**Kick-off: unmanned petrol mini helicopter for flight-control research**

A purchasing group of state universities and aeronautical laboratories will tender for small unmanned helicopters. Their students test their own control software, first in netted halls and later outdoors. They need an aircraft that carries instruments, survives beginners and can be repaired on the field with hand tools.

Needs:
- 100 aircraft a year. Factory cost at most 6,000 euros, electronics included.
- 2 kg of payload besides its own instruments, for 20 minutes on one filling of petrol.
- At most 8 kg dry, without payload.
- The main rotor must turn inside a 2.0 m circle, the size of the test cages. With its main blades off, the aircraft must fit a van floor 2.0 m long.
- Long hovers in still air at 40 °C. Starting must need no field power.
- The rotor must be free of the engine at idle, and must run on if the engine dies. A hand switch must stop the engine, and a lost control link must close the throttle.
- Landing loads of three times the loaded weight. For beginners, removable training gear with a stance at least 0.9 m wide.

Interfaces:
- The control loops run on the customer's ground computer. It commands the aircraft through a 35 MHz transmitter, with one unmixed channel per control.
- The aircraft returns attitude, position, height and rotor speed through 2.4 GHz serial radios.
- The customer specifies the inertial unit: 90 x 64 x 25 mm, 5 V, RS-232, four M3 holes at 80 x 54 mm. It is sensitive to vibration and ignition noise.

We have general machining, gear cutting, grinding, sheet and tube work, welding, woodworking, plastics moulding and additive manufacturing. Outside suppliers cover castings, forgings, composites, heat treatment, finishing and hobby-grade flight equipment.

The designer's answer:

**Lifting 9.4 kg inside a 2 m cage**

1. **Load case.** The dry mass is 7.1 kg. With 2 kg of payload and 0.3 kg of fuel the rotor lifts 9.4 kg, or 92 N.

2. **Rotor: 1,780 mm across at 1,300 rpm.** The blade bolts sit 80 mm from the mast and the blades are 810 mm long. Blades of 900 mm would leave only 20 mm to the cage on each side; these leave 110 mm. A 1.4 m rotor would raise the ideal hover power from 0.36 to 0.46 kW. With losses and blade drag I estimate 0.77 kW, so 770 W / 136 rad/s = 5.7 N m at the mast.

3. **Engine: a bought 25.4 cc two-stroke of 1.77 kW, with its crank upright ahead of the mast.** One spur pair then reaches the mast; a level crank would need a right-angle drive at full power. A 12-tooth pinion and a 90-tooth gear give 1.57 x 7.5 = 11.8 N m, twice the hover need. Hovering brings no ram air, so a 68 mm fan on the crank blows through a shroud and duct over the fins. A recoil starter below needs no field power.

**Sharing the torque between two rotors**

4. **Centrifugal clutch and freewheel.** Two steel shoes run 0.2 mm clear of a lined bell. I estimate that they bite at 4,100 rpm and slip above 2.1 N m. The roller freewheel in the gear hub is rated at 20.5 N m against 11.8.

5. **Main gear in PA6-GF30, pinion in case-hardened steel.** The pair can run dry, and the gear is light. At full torque the teeth carry 11.8 / 0.045 = 262 N, or about 55 MPa at the root; hover gives about half. That is high for polyamide, so the gear is a wear part held by four screws. A tooth that breaks in flight ends the drive, so its fatigue life in long hovers at 40 °C must be worked out; if it is short, the gear must be wider than 12 mm. A 70-tooth bevel ring on its upper face drives the tail, which saves a separate gear. Its straight flanks can be milled with a V-shaped cutter.

6. **Shaft drive in the boom.** A belt would need retensioning after each repair. A 6 mm aluminium tube turns at 1,300 x 70/15 = 6,070 rpm. With one middle bearing it would whirl at about 4,600 rpm. Two bearings cut the spans to 300 mm and raise this to about 10,000 rpm, before allowing for their rubber carriers, whose give must still be worked in.

7. **Boom: 22 x 0.6 mm aluminium tube.** The tail shaft is 1,050 mm behind the mast, which leaves 14 mm between the two discs along the boom. A 14 N side load, 0.94 m from the rear frame clamp, gives 13.2 N m / 210 mm³ = 63 MPa, even without the braces.

**Frames and rotor head**

8. **Two pairs of 2 mm phenolic laminate plates.** The lower pair stands 64 mm apart to hold the engine; the upper pair stands 26 mm apart to hold short bearing blocks. Laminate weighs about half as much as aluminium of the same thickness, and a router cuts it without tooling.

9. **Head.** Each blade pulls 0.24 kg x 0.49 m x (136 rad/s)² = 2.2 kN. A thrust bearing passes this to an M5 screw in the spindle, at 2,200 / 14.2 = 155 MPa. The grips are of 7075. An M3 class 12.9 bolt drives the head: 11.8 N m across the 10 mm mast puts 1,180 N on each shear plane, or about 264 MPa.

10. **Stabiliser bar.** The control loop runs through two radio links. A bar with paddles damps roll and pitch between commands, without electronics that would alter the students' commands. Only yaw has a bought gyro, in the tail servo's channel.

**One channel for each control**

11. **Mechanical mixing.** Three servos directly under the swashplate would need electronic mixing, which the transmitter link does not give. Instead, a rocking lever lifts the swashplate for collective. The roll servo rides on the lever. The pitch servo sits on the frame and works through a parallel linkage, so collective does not tilt the plate.

12. **Servo loads.** These count the blades' centrifugal twisting moment; air loads come on top.

| Control | Blade travel | Needed | Servo peak |
|---|---|---|---|
| Collective | -3 to +11° | 0.18 N m | 0.4 N m |
| Pitch cyclic | 7° each way | up to 0.30 N m | 0.4 N m |
| Tail | 25° each way | 0.09 N m | 0.33 N m |

Roll has more leverage than pitch: 13 degrees of servo travel against 8. Air loads on pitch must be worked out: above 0.10 N m it needs a stronger servo.

**Instruments away from the engine**

13. **A tray ahead of the mast.** Instruments packed round the mast would sit beside the magneto. On the tray, the inertial unit is about 400 mm from the crank, and the tray's weight balances the tail. The tray is 6 mm cedar edged with aluminium channel, on four rubber mounts.

14. **Two 11.1 V packs, each with its own regulator.** One feeds the controls, with a peak of about 5.6 A against 8 A; the other feeds sensors and radios. A sensor fault then leaves the controls alive. The packs have two stations for trimming the balance.

**Landings by beginners**

15. **Struts in PA12.** Bent aluminium legs would stay bent. The legs meet the skids 62 mm behind the mast and 162 mm ahead of it. With the balance point at the mast, the rear pair takes 72 percent of three times 92 N, or 100 N a leg; 99 mm from the root this gives 9.9 N m / 245 mm³ = 40 MPa.

16. **Crossed training poles.** The skids stand only 270 mm apart. Two 1,600 mm tubes are tied under them, with foam feet near the middle and rubber pads at the ends. The pads are at least 1,088 mm apart across the aircraft and touch after about 5 degrees of lean. Cutting the ties removes the poles.

**Making a hundred a year**

- Frames, fin, tailplane and tray: routed from sheet.
- Blocks, levers and head: milled aluminium, with cross holes drilled in jigs. Main blade grips: turned, then milled.
- Shafts: ground bar, tempered 42CrMo4 where drilled or tapped.
- Shroud, struts, paddles and saddles: sintered PA12, since their moulds would not pay at this number.
- Tail pinion: moulded acetal. The ring's 31-degree flanks rule out a stock gear.
- Boom, braces, skids and poles: sawn tube; the skid toes are bent.
- Bought: engine, silencer, carburettor, tank, blades in balanced pairs, servos, bearings, ball links, mitre gears, and the electronics except the two sensor boards.

**Leads and hoses**

Leads run openly along the frames, and none crosses a spinning joint. The roll servo's lead loops to the rocking lever. The fuel vent ends outside the tray and 15 mm below it, which keeps it 11.5 mm off the floor on bare skids. A hose that hung 18 mm lower than the skids could be pressed shut on the floor once the poles are off.

**Assembly**

1. Fit the bearing blocks, tail pinion, main gear, mast and clutch bell to the left upper frame, then close the right one.
2. Build fan, shroud and clutch shoes on the engine; close the lower frames round it.
3. Add the nose plate, tank and controls, then the head and blades.
4. Build the boom with its drive tube, clamp it, and add the tail gearbox and rotor.
5. Fit the landing gear, tray, poles and leads.

For service, the head comes off first; the mast then draws upward once its foot bolt and the collar screw are out. Once the tail gearbox and the input cartridge are off, the drive tube comes out of the boom's rear end with its bearings.

**Check against the brief**

- Payload of 2 kg: missed, as it cannot be fastened. Lift and power suffice by calculation; to be tested. It belongs near the rear tray bearer, 40 mm ahead of the mast. On bare skids only 26 mm lies between tray and floor, so it must be flat, and the tray has no fixing holes for it. It must get four, for bolts with lock nuts; their places have to be worked out with the balance, and clear of the bearer.
- 20 minutes: to be tested. 0.3 kg of fuel at an assumed 0.54 kg/h gives about 33 minutes.
- Dry mass: 7.1 kg as drawn. It must be worked out again with the stouter landing gear named below, for which 0.9 kg is left.
- Cage: met, 1.78 m. Van: met with the main blades off, 1.70 m, or 1.85 m with the training poles on.
- Cooling at 40 °C: to be tested.
- Start without field power: met.
- Free rotor at idle: to be tested.
- Engine failure: missed for a controlled descent. The main rotor runs on, but the tail rotor stops with the main gear, so yaw control is lost. The descent is to be tested. The bevel ring must become a separate gear fixed to the mast, so that the coasting rotor still drives the tail. This gives up the saving in point 5, and the ring's room has to be worked out.
- Engine stop and lost link: a switch earths the magneto; the receiver's failsafe closes the throttle, to be tested once set.
- Landing load: to be tested for a level landing, as 40 MPa comes close to the strength of PA12. Missed for a landing on one side, which doubles the strut stress to about 80 MPa. The struts must be thicker than 8 mm from skid to skid; the pole load below sets by how much.
- Training stance: 1.09 m at the pads once it leans; level, it stands on feet 0.35 m apart. The buyer must say if the pads count; if not, the feet must stand at least 0.9 m apart. Missed in strength. Half the loaded weight on one pole end brings the tube to about 500 MPa, its yield point; without payload it is still about 400 MPa, before any landing shock. A bent pole lets the aircraft tip with its rotor turning, so the poles, saddles, ties, skids and struts must all be sized for three times half the loaded weight.
- Tail authority: full engine torque needs 11 N, at a mean lift coefficient near 0.8. This is close to stall; to be tested. If the tail stalls, its blades must be wider than 28 mm.
- Customer interfaces: met for the inertial unit, whose four holes are in the tray, and for the controls, each with its own channel. Returned readings are not shown: the two sensor boards are drawn blank and need their circuits designed. Satellite position is unreliable indoors; the buyer must say what replaces it. Vibration and ignition noise at the unit are to be tested.
- Field repair: met for mast, blades and drive tube, which come off with hand tools. How a worn main gear comes out past the clutch bell is still to be worked out.
- Cost: not costed; parts and hours must be summed against 6,000 euros before release. Routed frames, sintered nylon, and the bought engine and blades serve it.

**Before release**

The model that follows does not yet have the payload holes, the separate tail drive gear, the thicker struts, the stronger training gear or the sensor boards' circuits. All five hold up its release. The balance must be repeated with them.

design.py (build123d, millimetres) builds the pieces and their assembly, and ends with product, the parts list, where each made piece names the folder of its shop programs. Part 1 of 4:

FILE: design.py
"""Unmanned petrol mini helicopter with avionics tray and training poles.

x runs toward the tail, y to the helicopter's right, z up. The mast is at x = y = 0; heights count from the lower edge of the side frames.
"""

import functools
import math
from contextlib import contextmanager, nullcontext

from build123d import *


# ---- Main axes
DECK = 140  # lower edge of the frames above the floor
ROTOR_Z, FLYBAR_Z, WASHOUT_Z, SWASH_Z = 350, 320, 284, 261
BOOM_Z, TAIL_X = 177, 1050
AZIMUTH, BLADE_PITCH = 73, 4  # collective reaches 7 degrees each way from this pitch
ROTOR_RPM, PEAK_TORQUE = 1300, 11.8  # N m at the mast: the engine's 1.57 through 7.5 to 1

# ---- Gears
MODULE, PINION_TEETH, GEAR_TEETH, PROFILE_SHIFT, BACKLASH = 1, 12, 90, 0.3, 0.1
RING_TEETH, TAIL_PINION_TEETH, RING_TOE_R = 70, 15, 25
RING_PRESSURE, RING_ADDENDUM, RING_DEDENDUM = 31, 0.9, 1.4  # flanks as a 60 degree cutter leaves them
MITRE_TEETH, MITRE_BACK, MITRE_FRONT, MITRE_SCREW = 16, 16.5, 5.5, 12.5
TAIL_AZIMUTH = 2.5 * 360 / MITRE_TEETH  # a tooth of one mitre gear stands in a gap of the other
ENGINE_X = -MODULE * (PINION_TEETH + GEAR_TEETH) / 2
GEAR_Z, GEAR_WIDTH, GEAR_WEB, GEAR_BORE, GEAR_BOLT_R = 158, 12, (3, 8), 30, 19.5

# ---- Fits and standard parts
PLAY, RUN, PRESS, SEAT, LEAD_IN = 0.1, 0.04, 0.03, 0.015, 0.3  # end play, running clearance, interference of hubs and of bearing seats, chamfer
PITCH = {2: 0.4, 2.5: 0.45, 3: 0.5, 4: 0.7, 5: 0.8, 6: 1}
CLEAR = {2: 2.2, 3: 3.2, 4: 4.3, 5: 5.3}
PILOT = 2.3  # for 2.9 mm tapping screws
PIN_SEAT, SMALL_SEAT = 1.99, 0.01  # hole that grips a 2 m6 dowel pin; interference of a journal, and of a bearing seat under 10 mm
FLAT = (0.4, 5)  # depth and length of a shaft's flat under a set screw
BEARINGS = {"684": (4, 9, 4, 5.6), "685": (5, 11, 5, 6.9), "686": (6, 13, 5, 8.2), "688": (8, 16, 5, 10.6),
            "6800": (10, 19, 5, 12.9), "6804": (20, 32, 7, 23.8)}  # bore, outside, width, inner ring
THRUST = {"Main": (8, 16, 5), "Tail": (5, 11, 4.5)}
BUSHES = {3: 4.5, 4: 5.5, 5: 7}  # bore and outside of ISO 3547 wrapped bushes, lined with PTFE
BALL_D, BALL_RISE, BALL_TOP, LINK_LENGTH, LINK_BORE = 5, 4, 2.5, 15, 5.5
SERVO_CASE, SERVO_HOLES, SERVO_OFFSET = (40, 20), (48, 10), 10
SERVO_DOWN, SERVO_UP, SERVO_EAR, HORN_FACE, HORN_R = 26, 10, 3.5, 17, 10

# ---- Frames: corners are (x, z, radius)
PLATE, UPPER_IN, LOWER_IN = 2, 13, 32
UPPER_OUT, LOWER_OUT = UPPER_IN + PLATE, LOWER_IN + PLATE
UPPER_OUTLINE = [(131, 157, 4), (131, 196, 5), (26, 234, 6), (-18, 234, 10), (-77, 213, 6), (-77, 184, 6), (-100, 169, 10), (-174, 169, 8),
                 (-203, 142, 8), (-203, 112, 4), (-119, 112, 6), (-54, 164, 6), (-50, 173.5, 3), (49, 173.5, 3), (49, 142, 5), (106, 142, 4), (109, 157, 3)]
UPPER_WINDOWS = [[(46, 196, 2), (98, 197, 2), (46, 215, 2)], [(-14, 195, 5), (10, 195, 5), (10, 220, 5), (-14, 220, 5)],
                 [(-170, 152, 2.4), (-130, 152, 2.4), (-130, 157, 2.4), (-170, 157, 2.4)],
                 *([(90, z, 2.4), (119, z, 2.4), (119, z + 5, 2.4), (90, z + 5, 2.4)] for z in (170, 179))]
LOWER_OUTLINE = [(92, 0, 6), (92, 11, 5), (76, 27, 20), (76, 68, 40), (107, 144, 10), (107, 157, 5), (51, 157, 5), (50, 146, 20), (38, 105, 30),
                 (30, 22, 8), (-72, 22, 8), (-77, 64, 8), (-125, 112, 6), (-129, 122, 4), (-203, 122, 8), (-254, 88, 4), (-254, 75, 2),
                 (-132, 75, 3), (-132, 15, 10), (-154, 12, 3), (-154, 0, 3), (-101, 0, 8), (-93, -11, 8), (-9, -11, 8), (-1, 0, 8)]
LOWER_WINDOWS = [[(66, 145, 3), (94, 145, 3), (77, 117, 5)], [(-209, 90, 2), (-209, 110, 2), (-236, 90, 2)],
                 [(-100, 68, 2), (-103, 65, 2), (-117, 79, 2), (-114, 82, 2)]]
STACK_BOLTS = [(58, 150), (100, 150), (-136, 117), (-196, 117)]  # spacers that join upper and lower frames
MAST_BLOCK, MAST_BLOCK_Z, MAST_BLOCK_BOLT = (32, 10), (174, 232), 12.5  # length and height; bearing faces
CLUTCH_BLOCK, CLUTCH_BLOCK_Z, CLUTCH_BLOCK_BOLT = (28, 16), 173, 10.5
PINION_BLOCK, PINION_BLOCK_X, PINION_BLOCK_BOLTS = (24, 20), 50, [(a, b) for a in (-9, 9) for b in (4, 16)]
SHELF, SHELF_AT, SHELF_BOLTS = (36, 8), (-167, 161), (-1, 12)
BAR, BAR_BOLT, BAR_FOOT_Y = (16, 12), 4.5, 18  # cross bars for struts and nose plate
STRUT_X, NOSE_BAR_X, NOSE_Z, NOSE_TIP_X = (79, -145), (-243, -139), 75, -410
CROSS_BARS = [(x, 0) for x in STRUT_X] + [(x, NOSE_Z + PLATE) for x in NOSE_BAR_X]
SWITCH_AT = (-112, 46)
CLIP_RISE = 5  # of a clipped lead above the frame

# ---- Engine, clutch and tank
MOUNT, MOUNT_Z, MOUNT_BOLT, ENGINE_BOLTS = (82, 8), -6, 35, (52, 48)
CYLINDER_Z, PORT_X, PORT_Y, EXHAUST_BOLT, INLET_BOLT = 60, 3, 30, 18, 11
INSULATOR, CARBURETTOR_LENGTH = 12, 32  # the insulator keeps the cylinder's heat from the carburettor
CARBURETTOR_Y = -PORT_Y - INSULATOR
BOLT_SLEEVE = (7, 4)  # steel sleeves carry the bolts' load through the starter's flange and the air cleaner's floor
TAIL_PIPE = Vector(-46, 34, -22), Vector(0, *polar(1, -55)), 56  # start, way and length: it blows past the tray and the right pack
ENGINE_STAYS = [(-83, 50), (49, 42)]
SHROUD_Z, SHROUD_HEIGHT, SHROUD_R, SHROUD_WALL, SHROUD_BOLTS = 96, 34, 39, 1.6, [(-44, 0), (62, 16), (62, -16)]
SHROUD_INLET, DUCT_X, DUCT_HALF, DUCT_Z = 56, (20, 106), 31, (-11, 8)  # the duct leads the air down onto all the fins
FAN_Z, FAN_D, FAN_HUB_D, FAN_DISC, FAN_TOP, FAN_BLADES, FAN_NUT_Z, FAN_KEYWAY = 101, 68, 30, 3.5, 26, 8, 16, (3, 6.4)
SHOE_Z, SHOE_D, SHOE_HEIGHT, SHOE_BOLT, SHOE_GAP = 133, 34.6, 10, 11.5, 0.2
SHOE_SLIT, SHOE_EYE, SHOE_WEB, SHOE_WEB_AT = (3.9, 7.1), 6, 0.9, -52  # two leading shoes of 16 g: they bite at 4100 rpm and slip at 2.1 to 2.7 N m at 9750
CLUTCH_PILOT = (16, 4)  # centres the clutch spindle in the fan's hub
FAN_BORES = [(10, 0, FAN_NUT_Z), (CLUTCH_PILOT[0], FAN_NUT_Z, SHOE_Z - FAN_Z)]  # the engine's 10 mm crank end, and room for its nut
BELL_D, BELL_BORE, BELL_HEIGHT, BELL_BEARING_Z = 40, 37, 23, 11
THROTTLE_AT, NIPPLES_Y = (PORT_X, CARBURETTOR_Y - 15, 78), (-14, -23)
TANK, TANK_AT = (96, 76, 58), (-190, 0, 14)

# ---- Controls
ARM, ARM_END = 4, 3.2  # thickness and end radius of every lever
HUB_D, SHORT_HUB, LONG_HUB = 10, 5 - 2 * PLAY, 10 - 2 * PLAY  # each hub and link is thinner than the shoulder that it swings on
LINK_THICK, STAY_THICK = ARM - 2 * PLAY, 2 * ARM - 2 * PLAY
PITCH_TRAVEL, ROLL_TRAVEL = 8, 13  # each servo tilts the swashplate 8 degrees, which gives 7 at the blade with the stabiliser's share
LEVER_AT, LEVER_IN, LEVER_HEIGHT, LEVER_ROD_X = (-69, 208), 15.9, 14, -119
CRANK_Y = LEVER_IN + ARM + PLAY
CRANK_SCREW = 5.5
COLLECTIVE_FLATS = [side * (CRANK_Y + ARM - CRANK_SCREW) for side in (-1, 1)]
ROLL_ARM, ROLL_HUB, ROLL_SERVO_X = 21.5, LONG_HUB - ARM, -118
PITCH_ARM = (10, 25)
COLLECTIVE_AT, COLLECTIVE_SERVO_X, LOWER_SERVO_AT, TAIL_SERVO_AT = (-131, 138), -178, (-168, 99), (150, 144)
SWASH_R, SWASH_INNER_R, YOKE_HALF = 32, 18, 12.5
SWASH_SEAT, SWASH_LIP, SWASH_SCREW_R = (-12.5, -5.5), 1, 18.5  # a 6804 bearing between a lip and four washers
CIRCLIP, CIRCLIP_EDGE = (19, 1.2), 1.5  # DIN 471 20 x 1.2
TRUNNION_BUSH = 5
SERVO_BAR = (7, 16)
SERVO_BAR_X = [ROLL_SERVO_X + SERVO_OFFSET + side * SERVO_HOLES[0] / 2 for side in (-1, 1)]
ROLL_SERVO_Z = LEVER_AT[1] - ROLL_ARM - BALL_RISE - ARM + HORN_FACE
PUSH_PULL = math.degrees(math.atan2(LEVER_AT[1] - LOWER_SERVO_AT[1], LEVER_AT[0] - LOWER_SERVO_AT[0])) + 90

# ---- Mast and head
MAST_D, MAST_Z, HEAD_BOLT_Z, FOOT_BOLT_Z, FOOT_FLAT, HUB_Z = 10, (136, 309), 302, 142, 9.5, 146
MAST_SLIDE_Z = 240  # from here up the mast is ground to a sliding fit
FREEWHEEL, SLEEVE_Z = (16, 22, 26), (-8, 26)  # HFL1626 roller clutch, and the hard sleeve that it grips
MAGNET, MAGNET_Z = (3, 2), 3
HEAD_Z, HEAD_HALF, HEAD_DEPTH, HEAD_EAR, GUIDE_PIN_R = (294, 360), 11.8, 18.5, 17, 8.5
SPINDLE_D, SPINDLE_HALF, DAMPER = 8, 48.5, (14, 6)
GRIP_ROOT, GRIP_BEARING, GRIP_FORK, GRIP_FORK_R, GRIP_END, GRIP_FLAT, GRIP_ARM_BOLTS = 19, 38, 57, 4, 92, 11, (28, 35)
BLADE_BOLT_R, BLADE_LENGTH, BLADE_CHORD, BLADE_ROOT, BLADE_HEEL, BLADE_NECK = 80, 810, 62, 14, 15, (16, 56)
MIXER_AT, MIXER_ARMS = (4, -18), (12, -14)
SEESAW, SEESAW_BALL = (14, 60, 12), 23
FLYBAR_D, FLYBAR_HALF, FLYBAR_ARM, PADDLE, PADDLE_DEPTH = 4, 290, 23, (100, 50), 50
PADDLE_NUT, PADDLE_NUT_X = (7, 3.2), 44  # an ISO 4032 M4 nut in a window of the paddle takes its pull
WASHOUT_HALF, WASHOUT_ARM = 9.5, 27

# ---- Boom and tail
BOOM_D, BOOM_WALL, BOOM_X = 22, 0.6, (76, TAIL_X - 19.5)
CLAMP, CLAMP_BOLT = (7, 36, 2.7), 14.5  # thickness, height, slit
BOOM_CLAMP_X, SERVO_PLATE_X, GUIDE_X, BRACE_X, TAILPLANE_X, FIN_CLAMP_X = (83, 106), 123, 522, 800, 832, (942, 974)
SHAFT_D, TUBE_D, BOOM_BEARING_X = 5, 6, (390, 690)
TUBE_BOND = 0.02  # the drive tube is drawn to h9, under its nominal size; retaining compound fills the gap in its two bearings
COUPLER, COUPLER_PIN, COUPLER_SOCKET, COUPLER_SLOT = (15, 30), 9, 14, (12.4, 3, 7, 1.25)  # slot: length, width, depth, corner
CASE_HALF, CASE_FRONT, CASE_BOLT, CAP_BOLT_R, CARTRIDGE_END = 14, 50, 29, 11.8, 42
CASE_NECK, CASE_NECK_HALF = 33, 12.5  # the thinner part that sleeves the boom
CAP_RECESS = (12.6, 1)  # beyond the set screw the cap's bore narrows round the mitre gear's hub: diameter and start
SLIDER_Y, TAIL_YOKE_Y, TAIL_ROTOR_Y, TAIL_HORN = 34, 44, 63, 12
SLIDER_SPAN, SLIDER_FOOT, SLIDER_SLOT = (-4, 16), 12.5, 3.4  # a long sleeve that is pushed near its axis doesn't cock
SLIDER_CIRCLIP, SLIDER_GROOVE_Z = (16.8, 1), BEARINGS["688"][2] / 2  # groove and thickness of DIN 472 16 x 1, at the bearing's face
TAIL_GRIP_ROOT, TAIL_BOLT_R, TAIL_BLADE, TAIL_BLADE_ROOT = 7, 36, (110, 28), 5
TAIL_HUB_HALF, TAIL_GRIP_D, TAIL_FORK, TAIL_FORK_R, TAIL_GRIP_END, TAIL_ROD = 23.5, 15, 27.5, 1.5, 42, 824
TAIL_CRANK, BRACKET_BOLTS = (22, 28), [(-45, 9.5), (-37, 9.5)]
FIN_OUTLINE = [(920, 152, 12), (920, 184, 12), (990, 247, 8), (1026, 247, 4), (990, 188, 10), (990, 166, 10), (1030, 62, 5), (1034, 28, 4), (998, 24, 4), (993, 60, 5)]
GUARD, GUARD_CORNER, GUARD_EDGE, GUARD_AT, GUARD_LEAN = (60, 128, 22), 14, 12, (1011, 68), 4
TAILPLANE_OUTLINE = [(-24, 0, 20), (22, -112, 6), (50, -112, 6), (30, 0, 20), (50, 112, 6), (22, 112, 6)]
TAILPLANE_SHEET = 1.5
BRACE_D, BRACE_WALL, BRACE_TAB, BRACE_TAB_LENGTH, BRACE_NECK = 8, 0.5, 4, 10, 18
BRACE_FOOT = Vector(STRUT_X[0] + BAR_BOLT, LOWER_OUT + BRACE_TAB / 2, BAR[1] / 2)
BRACE_HEAD = Vector(BRACE_X, UPPER_IN + BRACE_TAB / 2, BOOM_Z - CLAMP_BOLT)
BRACE_SPAN = (BRACE_HEAD - BRACE_FOOT).length
BRACE_LENGTH = math.floor(BRACE_SPAN - 2 * BRACE_NECK)
BRACE_SKEW = math.degrees(math.asin((BRACE_FOOT.Y - BRACE_HEAD.Y) / BRACE_SPAN))
FRONT_COUPLER_X, REAR_COUPLER_X = PINION_BLOCK_X + PINION_BLOCK[1], TAIL_X - CARTRIDGE_END
TUBE_X = (FRONT_COUPLER_X + 18, REAR_COUPLER_X - 18)
TUBE_PIN, TAIL_PINION_PIN = 8, 43

# ---- Landing gear, tray and training poles
SKID_D, SKID_Y, SKID_Z, SKID_X, SKID_BEND, SKID_TOE = 10, 135, -76, (100, -238), (70, 40), 22
STRUT_SWEEP, STRUT_TOP = 17, 8
STRUT_ROWS = [(36, -4, 0, 25, 8), (58, -5, 6, 25, 8), (82, -11, 22, 25, 8), (104, -24, 42, 24, 8), (121, -45, 60, 23, 8), (133, -71, 68, 22, 8)]  # y, z, slope, width, thickness
BEARER, BEARER_X, ISOLATOR, ISOLATOR_Y = (20, 10, 1.5), (-205, -40), 15, 62
ISOLATOR_THREAD = 4  # depth of the tapped holes in a 15 x 15 M4 buffer mount; its screws end short of it
TRAY_X, TRAY_HALF, TRAY_THICK, CHANNEL = (-500, -25), 85, 6, (8, 8, 1)  # the tray balances the tail, and ends ahead of the starter's handle
SWELL = 0.6  # room for the board to swell in each side channel
TRAY_Z = SKID_Z + SKID_D / 2 + BEARER[2] + ISOLATOR
TRAY_TOP = TRAY_Z + TRAY_THICK
BOARD, BOARD_HOLES, BOARD_AT, PILLAR = (76, 56, 1.6), (66, 46), [(-357, -40), (-357, 40)], 10
BOARD_SOCKETS = {"supply": (-20, 21), "sonar": (-5, 21), "radio": (15, 21), "serial": (-17, -21), "probe": (0, -21), "serial radio": (17, -21)}
IMU, IMU_AT, IMU_HOLES = (64, 90, 25), (-458, -22), (54, 80)
CRADLE_X = -317
RADIO_X, SATELLITE_AT, SONAR_X = -278, (-470, 52), -460
ON_TRAY = [*(("Radio", RADIO_X, y) for y in (-50, 0, 50)), ("Satellite receiver", *SATELLITE_AT)]
PACK, PACK_STATIONS, PACK_Y, STRAP = (72, 34, 19), (-110, -160), 58, (12, 1)  # the packs move to the forward station to trim the balance
UNDER_TRAY = [("Sonar", SONAR_X, 0), *(("Regulator", x, y) for x, y in BOARD_AT)]
POLE_D, POLE_LENGTH, POLE_X, POLE_ANGLE, POLE_SHIFT, POLE_DROPS = 10, 1600, -95, 45, 30, (13, 24)
TIE, LASHING_HALF = (4.8, 1), 6.5
FOOT, FOOT_R = (40, 40, 78), 246

# ---- Materials and finishes
ALU, STEEL, STAINLESS, BRASS, ACETAL = "aluminium 6061-T6", "alloy steel 42CrMo4", "stainless steel 304", "brass C360", "acetal (POM)"
SHAFTING = "hardened shaft steel"  # bought ground to h6; shafts that are drilled or tapped are of tempered 42CrMo4 bar, also ground to h6
RACE_STEEL, GEAR_STEEL, HARD_ALU = "bearing steel 100Cr6", "case-hardening steel 16MnCr5", "aluminium 7075-T6"
LAMINATE = "phenolic laminate"
BLACK, GOLD, BRIGHT, WHITE = "black anodised", "gold anodised", "aluminium", "white plastic"

AFT, FORE, RIGHT, LEFT, UP, DOWN = (1, 0, 0), (-1, 0, 0), (0, 1, 0), (0, -1, 0), (0, 0, 1), (0, 0, -1)
SIDES = (-1, 1)
PIECES, THREADS = {}, []


# ======== Features that many pieces share

def piece(name, **entry):
    """Enters a piece in the parts list, with the threads that its function cuts."""
    def enter(build):
        @functools.cache
        def make():
            THREADS.clear()
            part = build()
            if THREADS:
                entry["threads"] = THREADS.copy()
            return part
        make.title, make.entry, PIECES[name] = name, entry, entry
        return make
    return enter


def made(name, material, finish, **more):
    return piece(name, folder=name.lower().replace(" ", "_"), material=material, finish=finish, **more)


def bought(name, sold_as, material, finish, grams, **more):
    return piece(name, bought=sold_as, material=material, finish=finish, grams=grams, **more)


def at(point, z=UP, x=None):
    """A place: the piece's origin at point, its own z and x along the given directions."""
    z = Vector(z).normalized()
    x = Vector(x if x is not None else RIGHT if abs(z.X) > 0.9 else AFT)
    return Plane(Vector(point), x - z * x.dot(z), z).location


def polar(radius, angle):
    return radius * math.cos(math.radians(angle)), radius * math.sin(math.radians(angle))


def corners(size):
    return [(a * size[0] / 2, b * size[1] / 2) for a in SIDES for b in SIDES]


def boss(d, start, way, length, mode=Mode.ADD):
    with Locations(at(start, way)):
        Cylinder(d / 2, length, align=(Align.CENTER, Align.CENTER, Align.MIN), mode=mode)


def drill(d, start, way, depth):
    boss(d, start, way, depth, Mode.SUBTRACT)


def bearing_seat(d, start, way, depth, tight=SEAT):
    """A bearing seat with a lead-in at its mouth."""
    d -= tight
    with Locations(at(start, way)):
        Cylinder(d / 2, depth, align=(Align.CENTER, Align.CENTER, Align.MIN), mode=Mode.SUBTRACT)
        Cone(d / 2 + LEAD_IN, d / 2, LEAD_IN, align=(Align.CENTER, Align.CENTER, Align.MIN), mode=Mode.SUBTRACT)


def thread(d, start, way, length, male=False, pitch=None):
    THREADS.append({"male": male, "d": d, "pitch": pitch or PITCH[d], "from": list(Vector(start)), "to": list(Vector(start) + Vector(way) * length)})


def tap(d, start, way, depth, blind=False):
    """A tapped hole; a blind one is drilled three pitches deeper."""
    drill(d, start, way, depth)
    if blind:
        drill(d - PITCH[d], start, way, depth + 3 * PITCH[d])
    thread(d, start, way, depth)


def block(xs, ys, zs, radius=0.0, along=None, mode=Mode.ADD):
    """A box between limits, rounded on all edges or on those along one axis."""
    with BuildPart(mode=Mode.PRIVATE) as box:
        with Locations(tuple(sum(span) / 2 for span in (xs, ys, zs))):
            Box(*(abs(b - a) for a, b in (xs, ys, zs)))
        if radius:
            fillet(box.edges().filter_by(along) if along else box.edges(), radius)
    add(box.part, mode=mode)


def flats(way, stations):
    """Flats for set screws on the side of a shaft that looks along way."""
    with Locations(*[at(Vector(way) * (SHAFT_D / 2) + (0, 0, z), way, UP) for z in stations]):
        Box(FLAT[1], SHAFT_D, 2 * FLAT[0], mode=Mode.SUBTRACT)


def outline(points, plane=Plane.XY):
    """A sketch through corners (x, y) or (x, y, radius)."""
    with BuildSketch(plane, mode=Mode.PRIVATE) as sketch:
        area = sum(a[0] * b[1] - a[1] * b[0] for a, b in zip(points, points[1:] + points[:1]))
        Polygon(*[p[:2] for p in (points if area > 0 else points[::-1])], align=None)
        for x, y, *radius in points:
            if radius:
                fillet(sketch.vertices().sort_by_distance((x, y, 0))[0], radius[0])
    return sketch.sketch


def half_section(outside, inside=(), edge=LEAD_IN):
    """Corners (r, z) of steps (diameter, from z, to z), less the steps inside; both ends of each are chamfered."""
    def flank(steps, lead):
        points = [(d / 2, z) for d, *span in steps for z in span]
        (r0, z0), (r1, z1) = points[0], points[-1]
        return [(r0 + lead, z0), (r0, z0 + edge), *points[1:-1], (r1, z1 - edge), (r1 + lead, z1)] if edge else points
    axis = [(0, outside[0][1]), (0, outside[-1][2])]
    return flank(outside, -edge) + (flank(inside, edge) if inside else axis)[::-1]


def turned(outside, inside=(), edge=LEAD_IN):
    revolve(outline(half_section(outside, inside, edge), Plane.XZ), Axis.Z)


def tube(d, wall, length):
    with BuildPart() as part:
        boss(d, (0, 0, 0), UP, length)
        drill(d - 2 * wall, (0, 0, 0), UP, length)
    return part.part


def arms(ends, hub_r, thick=ARM, end_r=ARM_END):
    """A hub with arms that taper to round ends."""
    with BuildSketch(mode=Mode.PRIVATE) as sketch:
        Circle(hub_r)
        for end in ends:
            angle = math.degrees(math.atan2(end[1], end[0]))
            spread = math.degrees(math.acos((hub_r - end_r) / math.hypot(*end)))
            Polygon(polar(hub_r, angle - spread), Vector(end) + polar(end_r, angle - spread),
                    Vector(end) + polar(end_r, angle + spread), polar(hub_r, angle + spread), align=None)
            with Locations(end):
                Circle(end_r)
    extrude(sketch.sketch, thick, dir=UP)


def crank(ends, bore, hub=0):
    """A lever with a tapped hole for a link ball in each arm, and a hub on its upper face."""
    arms(ends, HUB_D / 2)
    if hub:
        boss(HUB_D, (0, 0, ARM), UP, hub)
    drill(bore, (0, 0, 0), UP, ARM + hub)
    for end in ends:
        tap(2, (*end, ARM), DOWN, ARM)


def frame_block(size, bolts, half=UPPER_IN, d=3):
    """A block between two frames, tapped from both sides at each (x, z)."""
    block((-size[0] / 2, size[0] / 2), (-half, half), (0, size[1]), 1, Axis.Z)
    for x, z in bolts:
        for side in SIDES:
            tap(d, (x, side * half, z), (0, -side, 0), 3 * d - 1.5, blind=True)


def flank_points(teeth, pressure, addendum, dedendum, shift=0.0, backlash=BACKLASH):
    """(radius, half angle) along an involute tooth, from root to tip."""
    pitch_r, slope = MODULE * teeth / 2, math.radians(pressure)
    base, root, tip = pitch_r * math.cos(slope), pitch_r + MODULE * (shift - dedendum), pitch_r + MODULE * (shift + addendum)
    half = (MODULE * (math.pi / 2 + 2 * shift * math.tan(slope)) - backlash) / (2 * pitch_r) + math.tan(slope) - slope
    start = max(base, root + 0.2)
    rolls = [(r, math.acos(min(base / r, 1))) for r in (root, start, (start + tip) / 2, tip)]
    return [(r, math.degrees(half - math.tan(roll) + roll)) for r, roll in rolls]


def toothed(teeth, flank, z=0.0):
    """The sketch of a gear with a tooth on +x."""
    step, (root, root_half), edges = 360 / teeth, flank[0], []
    for k in range(teeth):
        rise, fall = ([(*polar(r, k * step + side * half), z) for r, half in flank] for side in SIDES)
        edges += [Edge.make_line(*rise[:2]), Edge.make_three_point_arc(*rise[1:]),
                  Edge.make_three_point_arc(rise[-1], (*polar(flank[-1][0], k * step), z), fall[-1]),
                  Edge.make_three_point_arc(*fall[:0:-1]), Edge.make_line(fall[1], fall[0]),
                  Edge.make_line(fall[0], (*polar(root, (k + 1) * step - root_half), z))]
    return Face(Wire(edges))


def bevel_teeth(teeth, mate, pressure, addendum, span):
    """Keeps of a blank what lies in straight bevel teeth whose apex is the origin."""
    cone = math.atan2(teeth, mate)
    back = MODULE * teeth / math.sin(2 * cone)
    rays = [(r * math.cos(cone) / (back - r * math.sin(cone)), half / math.cos(cone))
            for r, half in flank_points(teeth / math.cos(cone), pressure, addendum, 1.2)]
    loft([toothed(teeth, [(slope * z, half) for slope, half in rays], z) for z in span], ruled=True, mode=Mode.INTERSECT)


def aerofoil(x, chord, thick, nose, tail=0.8):
    """A symmetric four-digit section across x; its leading edge lies at y = -nose."""
    def point(f, side):
        half = 5 * thick * (0.2969 * f ** 0.5 - 0.126 * f - 0.3516 * f ** 2 + 0.2843 * f ** 3 - 0.1036 * f ** 4) + f * tail / 2
        return f * chord - nose, side * half
    stations = (0.04, 0.07, 0.12, 0.2, 0.3, 0.45, 0.6, 0.8, 1)
    with BuildSketch(Plane.YZ.offset(x), mode=Mode.PRIVATE) as sketch:
        with BuildLine():
            Spline(*[point(f, -1) for f in stations])
            Line(point(1, -1), point(1, 1))
            Spline(*[point(f, 1) for f in stations[::-1]])
            Spline(*[point(abs(f), math.copysign(1, f)) for f in (0.04, 0.018, 0.005, 0, -0.005, -0.018, -0.04)])
        make_face()
    return sketch.sketch


def servo_cutout(x, z):
    """Window and four screw holes for a standard servo, in a frame plate."""
    half = SERVO_CASE[0] / 2 + 0.5, SERVO_CASE[1] / 2 + 0.5
    block((x - half[0], x + half[0]), (z - half[1], z + half[1]), (0, PLATE), 2, Axis.Z, Mode.SUBTRACT)
    plate_holes(CLEAR[3], [(x + a, z + b) for a, b in corners(SERVO_HOLES)])


def plate_holes(d, points):
    with Locations(*points):
        Hole(d / 2)


# ======== Frames

MAST_BOLTS = [[(side * MAST_BLOCK_BOLT, z) for side in SIDES] for z in (MAST_BLOCK_Z[0] + MAST_BLOCK[1] / 2, MAST_BLOCK_Z[1] - MAST_BLOCK[1] / 2)]
CLUTCH_BOLTS = [(ENGINE_X + side * CLUTCH_BLOCK_BOLT, CLUTCH_BLOCK_Z + CLUTCH_BLOCK[1] / 2) for side in SIDES]
PINION_BOLTS = [(PINION_BLOCK_X + b, BOOM_Z + a) for a, b in PINION_BLOCK_BOLTS]
GYRO_BOLTS = [(SHELF_AT[0] + x, SHELF_AT[1] + SHELF[1] / 2) for x in SHELF_BOLTS]
BLOCK_BOLTS = MAST_BOLTS[0] + MAST_BOLTS[1] + CLUTCH_BOLTS + PINION_BOLTS + GYRO_BOLTS
BAR_BOLTS = [(x + side * BAR_BOLT, z + BAR[1] / 2) for x, z in CROSS_BARS for side in (1, -1)]
MOUNT_BOLTS = [(ENGINE_X + side * MOUNT_BOLT, MOUNT_Z + MOUNT[1] / 2) for side in SIDES]


def clamp_bolts(*stations):
    return [(x, BOOM_Z + side * CLAMP_BOLT) for x in stations for side in SIDES]


@made("Upper frame", LAMINATE, "black plastic")
def make_upper_frame():
    with BuildPart() as part:
        extrude(outline(UPPER_OUTLINE), PLATE)
        for window in UPPER_WINDOWS:
            extrude(outline(window), PLATE, mode=Mode.SUBTRACT)
        servo_cutout(COLLECTIVE_SERVO_X + SERVO_OFFSET, COLLECTIVE_AT[1])
        plate_holes(CLEAR[3], BLOCK_BOLTS + STACK_BOLTS + clamp_bolts(*BOOM_CLAMP_X, SERVO_PLATE_X))
        plate_holes(4, [LEVER_AT])  # carries the shoulder of the lever's pivot
        plate_holes(7, [COLLECTIVE_AT])
    return part.part


@made("Lower frame", LAMINATE, "black plastic")
def make_lower_frame():
    with BuildPart() as part:
        extrude(outline(LOWER_OUTLINE), PLATE)
        for window in LOWER_WINDOWS:
            extrude(outline(window), PLATE, mode=Mode.SUBTRACT)
        servo_cutout(LOWER_SERVO_AT[0] - SERVO_OFFSET, LOWER_SERVO_AT[1])
        plate_holes(CLEAR[3], STACK_BOLTS + BAR_BOLTS)
        plate_holes(CLEAR[4], MOUNT_BOLTS + ENGINE_STAYS)
        plate_holes(6.2, [SWITCH_AT])
    return part.part


@made("Tail servo plate", LAMINATE, "black plastic")
def make_tail_servo_plate():
    with BuildPart() as part:
        extrude(outline([(110, 129, 5), (170, 129, 5), (170, 159, 5), (131, 159, 3), (131, 197, 4), (115, 197, 4), (115, 159, 3), (110, 154, 3)]), PLATE)
        servo_cutout(TAIL_SERVO_AT[0] - SERVO_OFFSET, TAIL_SERVO_AT[1])
        plate_holes(CLEAR[3], clamp_bolts(SERVO_PLATE_X))
    return part.part


@made("Nose plate", LAMINATE, "black plastic")
def make_nose_plate():
    edge = [(NOSE_BAR_X[1] + 8, LOWER_IN - 0.5, 2), (-256, LOWER_IN - 0.5, 3), (-262, 39, 3), (-378, 39, 10), (NOSE_TIP_X, 22, 10)]
    with BuildPart() as part:
        extrude(outline(edge + [(x, -y, r) for x, y, r in edge[::-1]]), PLATE)
        plate_holes(CLEAR[3], [(x, side * BAR_FOOT_Y) for x in NOSE_BAR_X for side in SIDES])
    return part.part


@made("Tank plate", LAMINATE, "black plastic")
def make_tank_plate():
    with BuildPart() as part:
        block((-78, 8), (-31, 31), (0, PLATE), 5, Axis.Z)
        plate_holes(CLEAR[3], [(0, side * BAR_FOOT_Y) for side in SIDES])
    return part.part


@made("Inner spacer", ALU, GOLD)
def make_inner_spacer():
    with BuildPart() as part:
        turned([(6.5, 0, 2 * UPPER_IN)])
        drill(2.5, (0, 0, 0), UP, 2 * UPPER_IN)
        tap(3, (0, 0, 0), UP, 10)
        tap(3, (0, 0, 2 * UPPER_IN), DOWN, 10)
    return part.part


@made("Outer spacer", ALU, GOLD)
def make_outer_spacer():
    with BuildPart() as part:
        turned([(7, 0, LOWER_IN - UPPER_OUT)])
        Hole(CLEAR[3] / 2)
    return part.part


@made("Servo nut plate", "PA12", "black plastic")
def make_servo_nut_plate():
    with BuildPart() as part:  # takes two servo screws behind the frame
        block((-3.4, 3.4), (-8.5, 8.5), (-7, 0), 2, Axis.Z)
        plate_holes(PILOT, [(0, side * SERVO_HOLES[1] / 2) for side in SIDES])
    return part.part


@made("Mast block", ALU, BLACK)
def make_mast_block():
    with BuildPart() as part:
        frame_block(MAST_BLOCK, [(side * MAST_BLOCK_BOLT, MAST_BLOCK[1] / 2) for side in SIDES])
        bearing_seat(19, (0, 0, MAST_BLOCK[1]), DOWN, 5)  # seat of a 6800 bearing
        Hole(8)
    return part.part


@made("Clutch block", ALU, GOLD)
def make_clutch_block():
    with BuildPart() as part:
        frame_block(CLUTCH_BLOCK, [(side * CLUTCH_BLOCK_BOLT, CLUTCH_BLOCK[1] / 2) for side in SIDES])
        bearing_seat(16, (0, 0, CLUTCH_BLOCK[1]), DOWN, 5)  # 688 bearing of the pinion
        drill(13, (0, 0, CLUTCH_BLOCK[1]), DOWN, 8)
        bearing_seat(11, (0, 0, CLUTCH_BLOCK[1] - 8), DOWN, 5)  # 685 bearing of the spindle
        Hole(4.5)
    return part.part


@made("Pinion block", ALU, BLACK)
def make_pinion_block():
    with BuildPart() as part:
        frame_block(PINION_BLOCK, PINION_BLOCK_BOLTS)
        bearing_seat(11, (0, 0, 0), UP, 5)  # seats of two 685 bearings
        bearing_seat(11, (0, 0, PINION_BLOCK[1]), DOWN, 5)
        Hole(4.5)
    return part.part


@made("Gyro shelf", ALU, BLACK)
def make_gyro_shelf():
    with BuildPart() as part:
        frame_block(SHELF, [(x, SHELF[1] / 2) for x in SHELF_BOLTS])
        block((-15, -5), (-9, 9), (0, SHELF[1]), 3.5, Axis.Z, Mode.SUBTRACT)
    return part.part


@made("Cross bar", ALU, BLACK)
def make_cross_bar():
    with BuildPart() as part:
        frame_block(BAR, [(side * BAR_BOLT, BAR[1] / 2) for side in SIDES], LOWER_IN)
        block((-5, 5), (-13, 13), (0, BAR[1]), 3.5, Axis.Z, Mode.SUBTRACT)
        for side in SIDES:
            tap(3, (0, side * BAR_FOOT_Y, BAR[1]), DOWN, BAR[1])
    return part.part


@made("Engine plate", ALU, BLACK)
def make_engine_plate():
    with BuildPart() as part:
        frame_block(MOUNT, [(side * MOUNT_BOLT, MOUNT[1] / 2) for side in SIDES], LOWER_IN, 4)
        Hole(24)  # pilots the crankcase
        plate_holes(CLEAR[4], corners(ENGINE_BOLTS))
    return part.part


# ======== Fan, clutch and main gear

@made("Fan", ALU, BRIGHT)
def make_fan():
    height = SHOE_Z - FAN_Z
    with BuildPart() as part:
        turned([(FAN_D, 0, FAN_DISC), (FAN_HUB_D, FAN_DISC, height)], FAN_BORES)
        with BuildSketch(Plane.XY.offset(FAN_DISC)) as vanes:
            Circle(FAN_HUB_D / 2)
            with PolarLocations(0, FAN_BLADES // 2, angular_range=180):
                SlotOverall(FAN_D - 1, 2)
            fillet([v for v in vanes.vertices() if math.hypot(v.X, v.Y) < FAN_HUB_D / 2 + PLAY], 5.5)
            Circle(CLUTCH_PILOT[0] / 2, mode=Mode.SUBTRACT)
        extrude(amount=FAN_TOP - FAN_DISC)
        block((0, FAN_KEYWAY[1]), (-FAN_KEYWAY[0] / 2, FAN_KEYWAY[0] / 2), (0, FAN_NUT_Z), mode=Mode.SUBTRACT)  # keyway for the crank's 3 mm key
        for side in SIDES:
            tap(3, (0, side * SHOE_BOLT, height), DOWN, 7, blind=True)
    return part.part


def shroud_plan(inset, z):
    """The fan's round casing, and the hood over the cylinder with a waist on its right."""
    with BuildSketch(Plane.XY.offset(z), mode=Mode.PRIVATE) as sketch:
        Circle(SHROUD_R - inset)
        with Locations((55, 0)):
            Circle(31 - inset)
        Polygon((0, 0), polar(SHROUD_R - inset, -81.6), Vector(55, 0) + polar(31 - inset, -81.6), (55, 0), align=None)
        fillet(sketch.vertices().sort_by_distance((32, 22, 0))[0], 8 + inset)
    return sketch.sketch


def duct(inset, zs, mode=Mode.ADD):
    block((DUCT_X[0] + inset, DUCT_X[1] - inset), (inset - DUCT_HALF, DUCT_HALF - inset), zs, 4 - inset, Axis.Z, mode)


@made("Fan shroud", "PA12", "#e8dfb0 plastic")
def make_fan_shroud():
    with BuildPart() as room:
        extrude(shroud_plan(SHROUD_WALL, 0), SHROUD_HEIGHT - SHROUD_WALL)
        fillet(room.edges().group_by(Axis.Z)[-1], 7 - SHROUD_WALL)
        duct(SHROUD_WALL, (0, DUCT_Z[1] - SHROUD_WALL))
    with BuildPart() as part:
        extrude(shroud_plan(0, 0), SHROUD_HEIGHT)
        fillet(part.edges().group_by(Axis.Z)[-1], 7)
        block((-49, -36), (-5, 5), (0, 4), 3, Axis.Z)
        duct(0, (0, DUCT_Z[1]))
        add(room.part, mode=Mode.SUBTRACT)
        drill(SHROUD_INLET, (0, 0, 0), UP, SHROUD_HEIGHT)
        block((36, 42), (-SHROUD_R, -20), (11, 13.5), 1, Axis.Y, Mode.SUBTRACT)  # sight slots
        block((-31, -28.5), (15, SHROUD_R), (5, 14), 1, Axis.Y, Mode.SUBTRACT)
        for x, y in SHROUD_BOLTS[1:]:
            boss(10, (x, y, 0), UP, SHROUD_HEIGHT - 1)
            drill(6.6, (x, y, 4), UP, SHROUD_HEIGHT)
        plate_holes(3.4, SHROUD_BOLTS)
    return part.part


@made("Clutch shoe disc", STEEL, "blackened steel")
def make_clutch_shoe_disc():
    with BuildPart() as part:
        boss(SHOE_D, (0, 0, 0), UP, SHOE_HEIGHT)
        for side in SIDES:  # each slit frees a shoe, which swings out on the web behind the slit's round end
            block([side * x for x in SHOE_SLIT], (side * -11.5, side * 20), (0, SHOE_HEIGHT), 1.55, Axis.Z, Mode.SUBTRACT)
            drill(SHOE_EYE, (*polar(side * ((SHOE_D - SHOE_EYE) / 2 - SHOE_WEB), SHOE_WEB_AT), 0), UP, SHOE_HEIGHT)
            drill(CLEAR[3], (0, side * SHOE_BOLT, 0), UP, SHOE_HEIGHT)
            drill(6, (0, side * SHOE_BOLT, SHOE_HEIGHT), DOWN, 3.5)
        Hole((SHAFT_D - SEAT) / 2)
    return part.part


@made("Clutch spindle", SHAFTING, "steel")
def make_clutch_spindle():
    with BuildPart() as part:
        turned([(SHAFT_D, -CLUTCH_PILOT[1], 55)])
    return part.part


@made("Clutch pilot", STEEL, "steel")
def make_clutch_pilot():
    d, length = CLUTCH_PILOT
    with BuildPart() as part:
        turned([(d - RUN / 2, -length, 0)], [(SHAFT_D - SEAT, -length, 0)])
    return part.part


@made("Clutch bell", ALU, BRIGHT)
def make_clutch_bell():
    seat = BELL_BEARING_Z + 5  # 685 bearing
    with BuildPart() as part:
        turned([(BELL_D, 0, 15), (20, 16, BELL_HEIGHT)], [(BELL_BORE, 0, BELL_BEARING_Z), (11 - SEAT, BELL_BEARING_Z, seat), (9, seat, BELL_HEIGHT)])
    return part.part


@bought("Clutch liner", "clutch lining strip 1 x 11, friction 0.35 to 0.4 on steel", "phenolic", "#b5622c plastic", 2)
def make_clutch_liner():
    with BuildPart() as part:
        turned([(BELL_BORE - PLAY, 0, BELL_BEARING_Z)], [(SHOE_D + 2 * SHOE_GAP, 0, BELL_BEARING_Z)], edge=0)
    return part.part


PINION_STEPS, PINION_FACE, PINION_BORE = [(9 + PRESS, -6.5, 0), (9.8, 0, 17), (8 + SMALL_SEAT / 2, 17, 22)], (1, 15), 5.3  # k5 journal for a 688 bearing
PINION_KNURL = (-4.5, -1)  # keeps the press fit driving when the bell is hot


@made("Engine pinion", GEAR_STEEL, "steel")
def make_engine_pinion():
    with BuildPart() as part:
        turned(PINION_STEPS, [(PINION_BORE, PINION_STEPS[0][1], PINION_STEPS[-1][2])])
        with BuildSketch(Plane.XY.offset(PINION_FACE[0])):
            add(toothed(PINION_TEETH, flank_points(PINION_TEETH, 20, 1, 1.25, PROFILE_SHIFT)))
            Circle(4, mode=Mode.SUBTRACT)
        extrude(amount=PINION_FACE[1] - PINION_FACE[0])
    return part.part


RING_CONE = math.atan2(TAIL_PINION_TEETH, RING_TEETH)
RING_DISTANCE = MODULE * math.hypot(TAIL_PINION_TEETH, RING_TEETH) / 2
RING_ROOT, RING_FACE = RING_CONE + math.atan(RING_DEDENDUM / RING_DISTANCE), RING_CONE - math.atan(RING_ADDENDUM / RING_DISTANCE)
RING_HEEL_R, RING_APEX = MODULE * RING_TEETH / 2, BOOM_Z - GEAR_Z
GEAR_RIM_R = 40
GEAR_SECTION = [(GEAR_BORE / 2, GEAR_WEB[0]), (GEAR_BORE / 2, GEAR_WEB[1]), (RING_TOE_R, GEAR_WEB[1]),
                *[(r, RING_APEX - r * math.tan(RING_FACE)) for r in (RING_TOE_R, RING_HEEL_R)],
                (RING_HEEL_R, GEAR_WEB[1]), (GEAR_RIM_R, GEAR_WEB[1]), (GEAR_RIM_R, GEAR_WEB[0])]  # web and bevel ring


@made("Main gear", "PA6-GF30", "#2b2d2e plastic")
def make_main_gear():
    with BuildPart() as gap:
        root_line = Plane((0, 0, RING_APEX), RIGHT, (math.cos(RING_ROOT), 0, -math.sin(RING_ROOT)))
        half = 2.6 * math.tan(math.radians(RING_PRESSURE))
        extrude(outline([(0, 0), (half, 2.6), (-half, 2.6)], root_line.offset(RING_TOE_R - 1)), RING_HEEL_R - RING_TOE_R + 2.5)
    with BuildPart() as part:
        revolve(outline(GEAR_SECTION, Plane.XZ), Axis.Z)
        with PolarLocations(GEAR_BOLT_R, 4, 45):
            Hole(CLEAR[3] / 2)
        with PolarLocations(0, RING_TEETH):
            add(gap.part, mode=Mode.SUBTRACT)
        with BuildSketch():
            add(toothed(GEAR_TEETH, flank_points(GEAR_TEETH, 20, 1, 1.25, -PROFILE_SHIFT)))
            Circle(GEAR_RIM_R, mode=Mode.SUBTRACT)
        extrude(amount=GEAR_WIDTH)
    return part.part


@made("Gear hub", STEEL, "steel")
def make_gear_hub():
    seat = GEAR_Z + GEAR_WEB[0] - HUB_Z
    with BuildPart() as part:
        turned([(GEAR_BORE, 0, seat - 5), (2 * GEAR_BOLT_R + 7, seat - 5, seat), (GEAR_BORE - RUN, seat, FREEWHEEL[2])],
               [(FREEWHEEL[1] - SEAT, 0, FREEWHEEL[2])])  # N6 seat of the drawn cup
        for k in range(4):
            tap(3, (*polar(GEAR_BOLT_R, 45 + 90 * k), seat), DOWN, 5)
    return part.part


@made("Freewheel sleeve", RACE_STEEL, "steel")
def make_freewheel_sleeve():
    with BuildPart() as part:
        turned([(FREEWHEEL[0], *SLEEVE_Z)], [(MAST_D + 0.02, *SLEEVE_Z)], edge=0.2)
        drill(3.1, (0, -MAST_D, FOOT_BOLT_Z - HUB_Z), RIGHT, 2 * MAST_D)
    return part.part


@made("Hub spacer", BRASS, "brass")
def make_hub_spacer():
    with BuildPart() as part:
        turned([(FREEWHEEL[1] + 3, 0, 1), (12.6, 1, 2)], [(MAST_D + PLAY, 0, 2)], edge=0)
    return part.part


MAST_STEPS = [(MAST_D, 0, MAST_SLIDE_Z - MAST_Z[0]), (MAST_D - RUN, MAST_SLIDE_Z - MAST_Z[0], MAST_Z[1] - MAST_Z[0])]


@made("Mast", STEEL, "steel")
def make_mast():
    with BuildPart() as part:
        turned(MAST_STEPS, edge=0.5)
        for z in (FOOT_BOLT_Z, HEAD_BOLT_Z):
            drill(3.1, (0, -MAST_D, z - MAST_Z[0]), RIGHT, 2 * MAST_D)
    return part.part


@made("Foot collar", ALU, BRIGHT)
def make_foot_collar():
    with BuildPart() as part:
        boss(FREEWHEEL[1] + 4, (0, 0, -4), UP, 8 - PLAY)
        block((-15, 15), (-FOOT_FLAT, FOOT_FLAT), (-4, 4), mode=Mode.INTERSECT)
        Hole((FREEWHEEL[0] + 0.03) / 2)
        drill(3.1, (0, -FOOT_FLAT, 0), RIGHT, 2 * FOOT_FLAT)
    return part.part


@made("Magnet collar", ALU, BRIGHT)
def make_magnet_collar():
    with BuildPart() as part:
        turned([(12.6, 0, 0.5), (18, 0.5, 5.5)], [(MAST_D + 0.03, 0, 5.5)], edge=0.2)
        tap(3, (0, 9, MAGNET_Z), LEFT, 4.5)
        drill(MAGNET[0] + PLAY, (0, -9, MAGNET_Z), RIGHT, 2.3)
    return part.part


# ======== Collective lever and bellcranks

@made("Lever side", ALU, GOLD)
def make_lever_side():
    pivot = LEVER_AT[0]
    with BuildPart() as part:
        with BuildSketch():
            SlotCenterPoint((SERVO_BAR_X[0] / 2 - pivot, 0), (-pivot, 0), LEVER_HEIGHT)
            for middle, length in ((-45, 30), (-101, 20)):
                with Locations((middle - pivot, 0)):
                    SlotOverall(length, 4.5, mode=Mode.SUBTRACT)
        extrude(amount=ARM)
        boss(7, (LEVER_ROD_X - pivot, 0, ARM), UP, ARM + PLAY)
        tap(2, (LEVER_ROD_X - pivot, 0, 2 * ARM + PLAY), DOWN, 5, blind=True)
        tap(3, (-ROLL_ARM - pivot, 0, ARM), DOWN, ARM)
        plate_holes(BUSHES[4], [(0, 0)])
        plate_holes(BUSHES[SHAFT_D], [(-pivot, 0)])
        plate_holes(CLEAR[3], [(x - pivot, 0) for x in SERVO_BAR_X])
    return part.part


@made("Servo bar", ALU, BLACK)
def make_servo_bar():
    with BuildPart() as part:
        frame_block(SERVO_BAR, [(0, LEVER_AT[1] - ROLL_SERVO_Z)], LEVER_IN)
        for side in SIDES:
            tap(3, (0, side * SERVO_HOLES[1] / 2, 0), UP, 6, blind=True)
    return part.part


@made("Roll crank", ALU, GOLD)
def make_roll_crank():
    with BuildPart() as part:
        crank([(ROLL_ARM, 0), (0, ROLL_ARM)], BUSHES[4], ROLL_HUB)
    return part.part


@made("Pitch crank", ALU, GOLD)
def make_pitch_crank():
    with BuildPart() as part:
        crank([PITCH_ARM, polar(HORN_R, PUSH_PULL), polar(-HORN_R, PUSH_PULL)], BUSHES[4])
    return part.part


@made("Yoke arm", ALU, GOLD)
def make_yoke_arm():
    with BuildPart() as part:
        crank([(math.hypot(*PITCH_ARM), 0)], SHAFT_D)
        drill(PIN_SEAT, (0, -6, ARM / 2), RIGHT, 12)  # cross pin
    return part.part


@made("Pitch yoke", ALU, GOLD)
def make_pitch_yoke():
    nose, hinge_face = BALL_RISE - SWASH_R, -ARM
    with BuildPart() as part:
        extrude(outline([(nose, -4, 1), (-7, -YOKE_HALF, 6), (SWASH_R + 4, -YOKE_HALF, 2), (SWASH_R + 4, hinge_face, 1), (20, hinge_face, 4),
                         (8, YOKE_HALF, 5), (-7, YOKE_HALF, 6), (nose, 4, 1)]), 4, both=True)
        block((-9, 9), (-6, 6), (-4, 4), 5.5, Axis.Z, Mode.SUBTRACT)  # the mast passes through
        drill(SHAFT_D, (0, -YOKE_HALF, 0), RIGHT, 2 * YOKE_HALF)
        plate_holes(PIN_SEAT, [(0, side * 9.5) for side in SIDES])
        tap(2, (nose, 0, 0), AFT, 5, blind=True)
        tap(3, (SWASH_R, hinge_face, 0), LEFT, YOKE_HALF + hinge_face)
    return part.part


@made("Yoke trunnion", STEEL, "steel")
def make_yoke_trunnion():
    collar = LEVER_IN + ARM - TRUNNION_BUSH - PLAY
    with BuildPart() as part:
        turned([(SHAFT_D - RUN, 6.5, YOKE_HALF), (7.5, YOKE_HALF, collar), (SHAFT_D - RUN, collar, CRANK_Y + ARM - 0.3)])
        for z in (9.5, CRANK_Y + ARM / 2):
            way = Vector(UP if z < YOKE_HALF else (PITCH_ARM[1], 0, -PITCH_ARM[0])).normalized()
            drill(2, Vector(way.X, -way.Z) * -3 + (0, 0, z), (way.X, -way.Z, 0), 6)
    return part.part


def link_eye(length, bore, thick):
    """A hinged link that ends square, where a ball link is screwed against it."""
    with BuildPart() as part:
        with BuildSketch():
            Circle(bore / 2 + 2)
            Polygon((0, -bore / 2 - 2), (length, -2.5), (length, 2.5), (0, bore / 2 + 2), align=None)
        extrude(amount=thick / 2, both=True)
        Hole(bore / 2)
        tap(2, (length, 0, 0), FORE, min(length, 7.5), blind=length > 10)
    return part.part


@made("Swash stay", ALU, BLACK)
def make_swash_stay():
    return link_eye(SWASH_Z - LEVER_AT[1] - LINK_LENGTH, BUSHES[4], STAY_THICK)


def collective_crank(ends):
    with BuildPart() as part:
        arms(ends, 6)
        boss(12, (0, 0, ARM), UP, ARM)
        Hole(SHAFT_D / 2)
        for end in ends:
            tap(2, (*end, ARM), DOWN, ARM)
        tap(3, (-6, 0, CRANK_SCREW), AFT, 4.2)
    return part.part


@made("Collective crank", ALU, GOLD)
def make_collective_crank():
    return collective_crank([(LEVER_ROD_X - COLLECTIVE_AT[0], 0), (0, HORN_R), (0, -HORN_R)])


@made("Collective arm", ALU, GOLD)
def make_collective_arm():
    return collective_crank([(LEVER_ROD_X - COLLECTIVE_AT[0], 0)])


@made("Collective shaft", SHAFTING, "steel")
def make_collective_shaft():
    with BuildPart() as part:
        turned([(SHAFT_D - RUN, -CRANK_Y - ARM, CRANK_Y + ARM)])
        flats(FORE, COLLECTIVE_FLATS)
    return part.part


@made("Frame bush", BRASS, "brass")
def make_frame_bush():
    with BuildPart() as part:
        turned([(9.5, -0.9, 0), (7 + PRESS, 0, 4)], [(SHAFT_D, -0.9, 4)], edge=0.2)
    return part.part


def threaded_rod(length):
    """Stainless wire with an M2 thread at each end."""
    with BuildPart() as part:
        boss(2, (0, 0, -length / 2), UP, length)
        for side in SIDES:
            thread(2, (0, 0, side * length / 2), (0, 0, -side), min(10, length / 2), male=True)
    return part.part


@made("Link stud", STAINLESS, "stainless steel")
def make_link_stud():
    return threaded_rod(14)


@made("Paddle rod", STAINLESS, "stainless steel")
def make_paddle_rod():
    return threaded_rod(22)


@made("Collective servo rod", STAINLESS, "stainless steel")
def make_collective_servo_rod():
    return threaded_rod(32)


@made("Swash rod", STAINLESS, "stainless steel")
def make_swash_rod():
    return threaded_rod(38)


@made("Lever rod", STAINLESS, "stainless steel")
def make_lever_rod():
    return threaded_rod(54)


@made("Blade rod", STAINLESS, "stainless steel")
def make_blade_rod():
    return threaded_rod(78)


@made("Roll rod", STAINLESS, "stainless steel")
def make_roll_rod():
    return threaded_rod(82)


@made("Pitch servo rod", STAINLESS, "stainless steel")
def make_pitch_servo_rod():
    return threaded_rod(135)


@made("Throttle rod", STAINLESS, "stainless steel")
def make_throttle_rod():
    return threaded_rod(156)


@made("Tail rod end", STAINLESS, "stainless steel")
def make_tail_rod_end():
    return threaded_rod(40)

# ======== Swashplate and washout

@made("Swash outer ring", ALU, BLACK)
def make_swash_outer_ring():
    reach, low, top = SWASH_R - BALL_RISE, SWASH_SEAT[0], SWASH_SEAT[1] + SWASH_LIP
    with BuildPart() as part:
        with BuildSketch(Plane.XY.offset(low)) as plan:
            Circle(19)
            Rectangle(2 * reach - 4, 7)
            Rectangle(7, 2 * reach - 4)
            fillet([v for v in plan.vertices() if math.hypot(v.X, v.Y) < 20], 3.5)
        extrude(amount=top - low)
        with BuildSketch(Plane.XY.offset(top)):  # posts bring the four balls level with the centre ball
            with PolarLocations(reach - 2.5, 4):
                Rectangle(5, 7)
        extrude(amount=3 - top)
        bearing_seat(32, (0, 0, low), UP, SWASH_SEAT[1] - low)  # seat of a 6804 bearing
        Hole(14.5)
        for k in range(4):
            tap(2, (*polar(reach, 90 * k), 0), (*polar(-1, 90 * k), 0), 5)
            tap(3, (*polar(SWASH_SCREW_R, 90 * k), low), UP, top - low)
    return part.part


SPIGOT_D, GROOVE_Z = BEARINGS["6804"][0] + SMALL_SEAT, SWASH_SEAT[0] - CIRCLIP[1] - PLAY
SPINNER_STEPS = ([(SPIGOT_D, GROOVE_Z - CIRCLIP_EDGE, SWASH_SEAT[1]), (23.5, SWASH_SEAT[1], -3.5), (29.5, -3.5, 3)],
                 [(17, GROOVE_Z - CIRCLIP_EDGE, -3), (19 - PRESS, -3, 3)])  # k5 spigot for the 6804, bore for a GE10 spherical bearing


@made("Swash inner ring", ALU, BRIGHT)
def make_swash_inner_ring():
    flat = SWASH_INNER_R - BALL_RISE
    with BuildPart() as part:
        turned(*SPINNER_STEPS)
        with BuildSketch(Plane.XY.offset(GROOVE_Z)):
            Circle(SPIGOT_D)
            Circle(CIRCLIP[0] / 2, mode=Mode.SUBTRACT)
        extrude(amount=SWASH_SEAT[0] - GROOVE_Z, mode=Mode.SUBTRACT)
        block((-flat, flat), (-flat, flat), (-20, 3), mode=Mode.INTERSECT)
        for k in range(4):
            tap(2, (*polar(flat, 90 * k), 0), (*polar(-1, 90 * k), 0), 4.7)
    return part.part


@made("Washout base", ALU, "black hard anodised")
def make_washout_base():
    with BuildPart() as part:
        block((-12, 12), (-WASHOUT_HALF, WASHOUT_HALF), (-6, 5.5), 6, Axis.Z)
        Hole((MAST_D + 0.03) / 2)
        plate_holes(CLEAR[2], [(side * GUIDE_PIN_R, 0) for side in SIDES])
        for side in SIDES:
            tap(3, (0, side * WASHOUT_HALF, 0), (0, -side, 0), 5)
    return part.part


@made("Washout arm", ALU, BRIGHT)
def make_washout_arm():
    top = SHORT_HUB + PLAY + WASHOUT_HALF - ARM / 2
    with BuildPart() as part:
        arms([(-WASHOUT_ARM, 0), (SWASH_INNER_R, 0)], 4.5, SHORT_HUB)
        boss(6, (SWASH_INNER_R, 0, 0), UP, top)
        Hole(BUSHES[4] / 2)
        tap(2, (-WASHOUT_ARM, 0, SHORT_HUB), DOWN, SHORT_HUB)
        tap(2, (SWASH_INNER_R, 0, top), DOWN, 5, blind=True)
    return part.part


@made("Washout link", ALU, BLACK)
def make_washout_link():
    return link_eye(WASHOUT_Z - SWASH_Z - LINK_LENGTH, BUSHES[3], LINK_THICK)


# ======== Rotor head

@made("Head block", ALU, BLACK)
def make_head_block():
    low, top, window = HEAD_Z[0] - ROTOR_Z, HEAD_Z[1] - ROTOR_Z, FLYBAR_Z - ROTOR_Z
    edge = [(HEAD_HALF, low, 2), (HEAD_HALF, -16, 6), (HEAD_EAR, -10, 2), (HEAD_EAR, top, 2)]
    with BuildPart() as part:
        extrude(outline(edge + [(-x, z, r) for x, z, r in edge[::-1]], Plane.XZ), HEAD_DEPTH / 2, both=True)
        half = SEESAW[0] / 2 + 0.2
        block((-half, half), (-11, 11), (window - 11, window + 11), 3.2, Axis.Y, Mode.SUBTRACT)
        drill(MAST_D - 0.02, (0, 0, low), UP, 17)
        drill(3.1, (0, -11, HEAD_BOLT_Z - ROTOR_Z), RIGHT, 22)
        drill(BUSHES[4], (-HEAD_EAR, 0, window), AFT, 2 * HEAD_EAR)
        drill(10, (-HEAD_EAR, 0, 0), AFT, 2 * HEAD_EAR)
        for side in SIDES:
            drill(DAMPER[0], (side * HEAD_EAR, 0, 0), (-side, 0, 0), DAMPER[1])
            drill(PIN_SEAT, (side * GUIDE_PIN_R, 0, low), UP, 7)
            drill(1.9, (side * GUIDE_PIN_R, 0, low), UP, 8.4)
        tap(3, (0, 0, top), DOWN, 5.5)
    return part.part


@made("Head button", ALU, BRIGHT)
def make_head_button():
    with BuildPart() as part:
        turned([(10, 0, 1.5), (21, 1.5, 3.5)], edge=0.5)
        Hole(CLEAR[3] / 2)
    return part.part


@made("Spindle", STEEL, "steel")
def make_spindle():
    with BuildPart() as part:
        turned([(SPINDLE_D, -SPINDLE_HALF, SPINDLE_HALF)])
        for side in SIDES:
            tap(5, (0, 0, side * SPINDLE_HALF), (0, 0, -side), 11, blind=True)
    return part.part


@made("Damper", "rubber NBR", "black rubber")
def make_damper():
    return tube(DAMPER[0], (DAMPER[0] - SPINDLE_D) / 2 + PLAY, 1.1 * DAMPER[1])  # tight on the spindle, whose screws squeeze it by a tenth


@made("Damper spacer", BRASS, "brass")
def make_damper_spacer():
    ring = BEARINGS["688"][3]  # no wider than the inner ring: the damper swells round it, and it clears the head as the spindle rocks
    return tube(ring, (ring - SPINDLE_D - PLAY) / 2, GRIP_ROOT - HEAD_EAR)


@made("Grip sleeve", BRASS, "brass")
def make_grip_sleeve():
    return tube(10.4, 1.15, GRIP_BEARING - GRIP_ROOT - 5)  # between the two inner rings
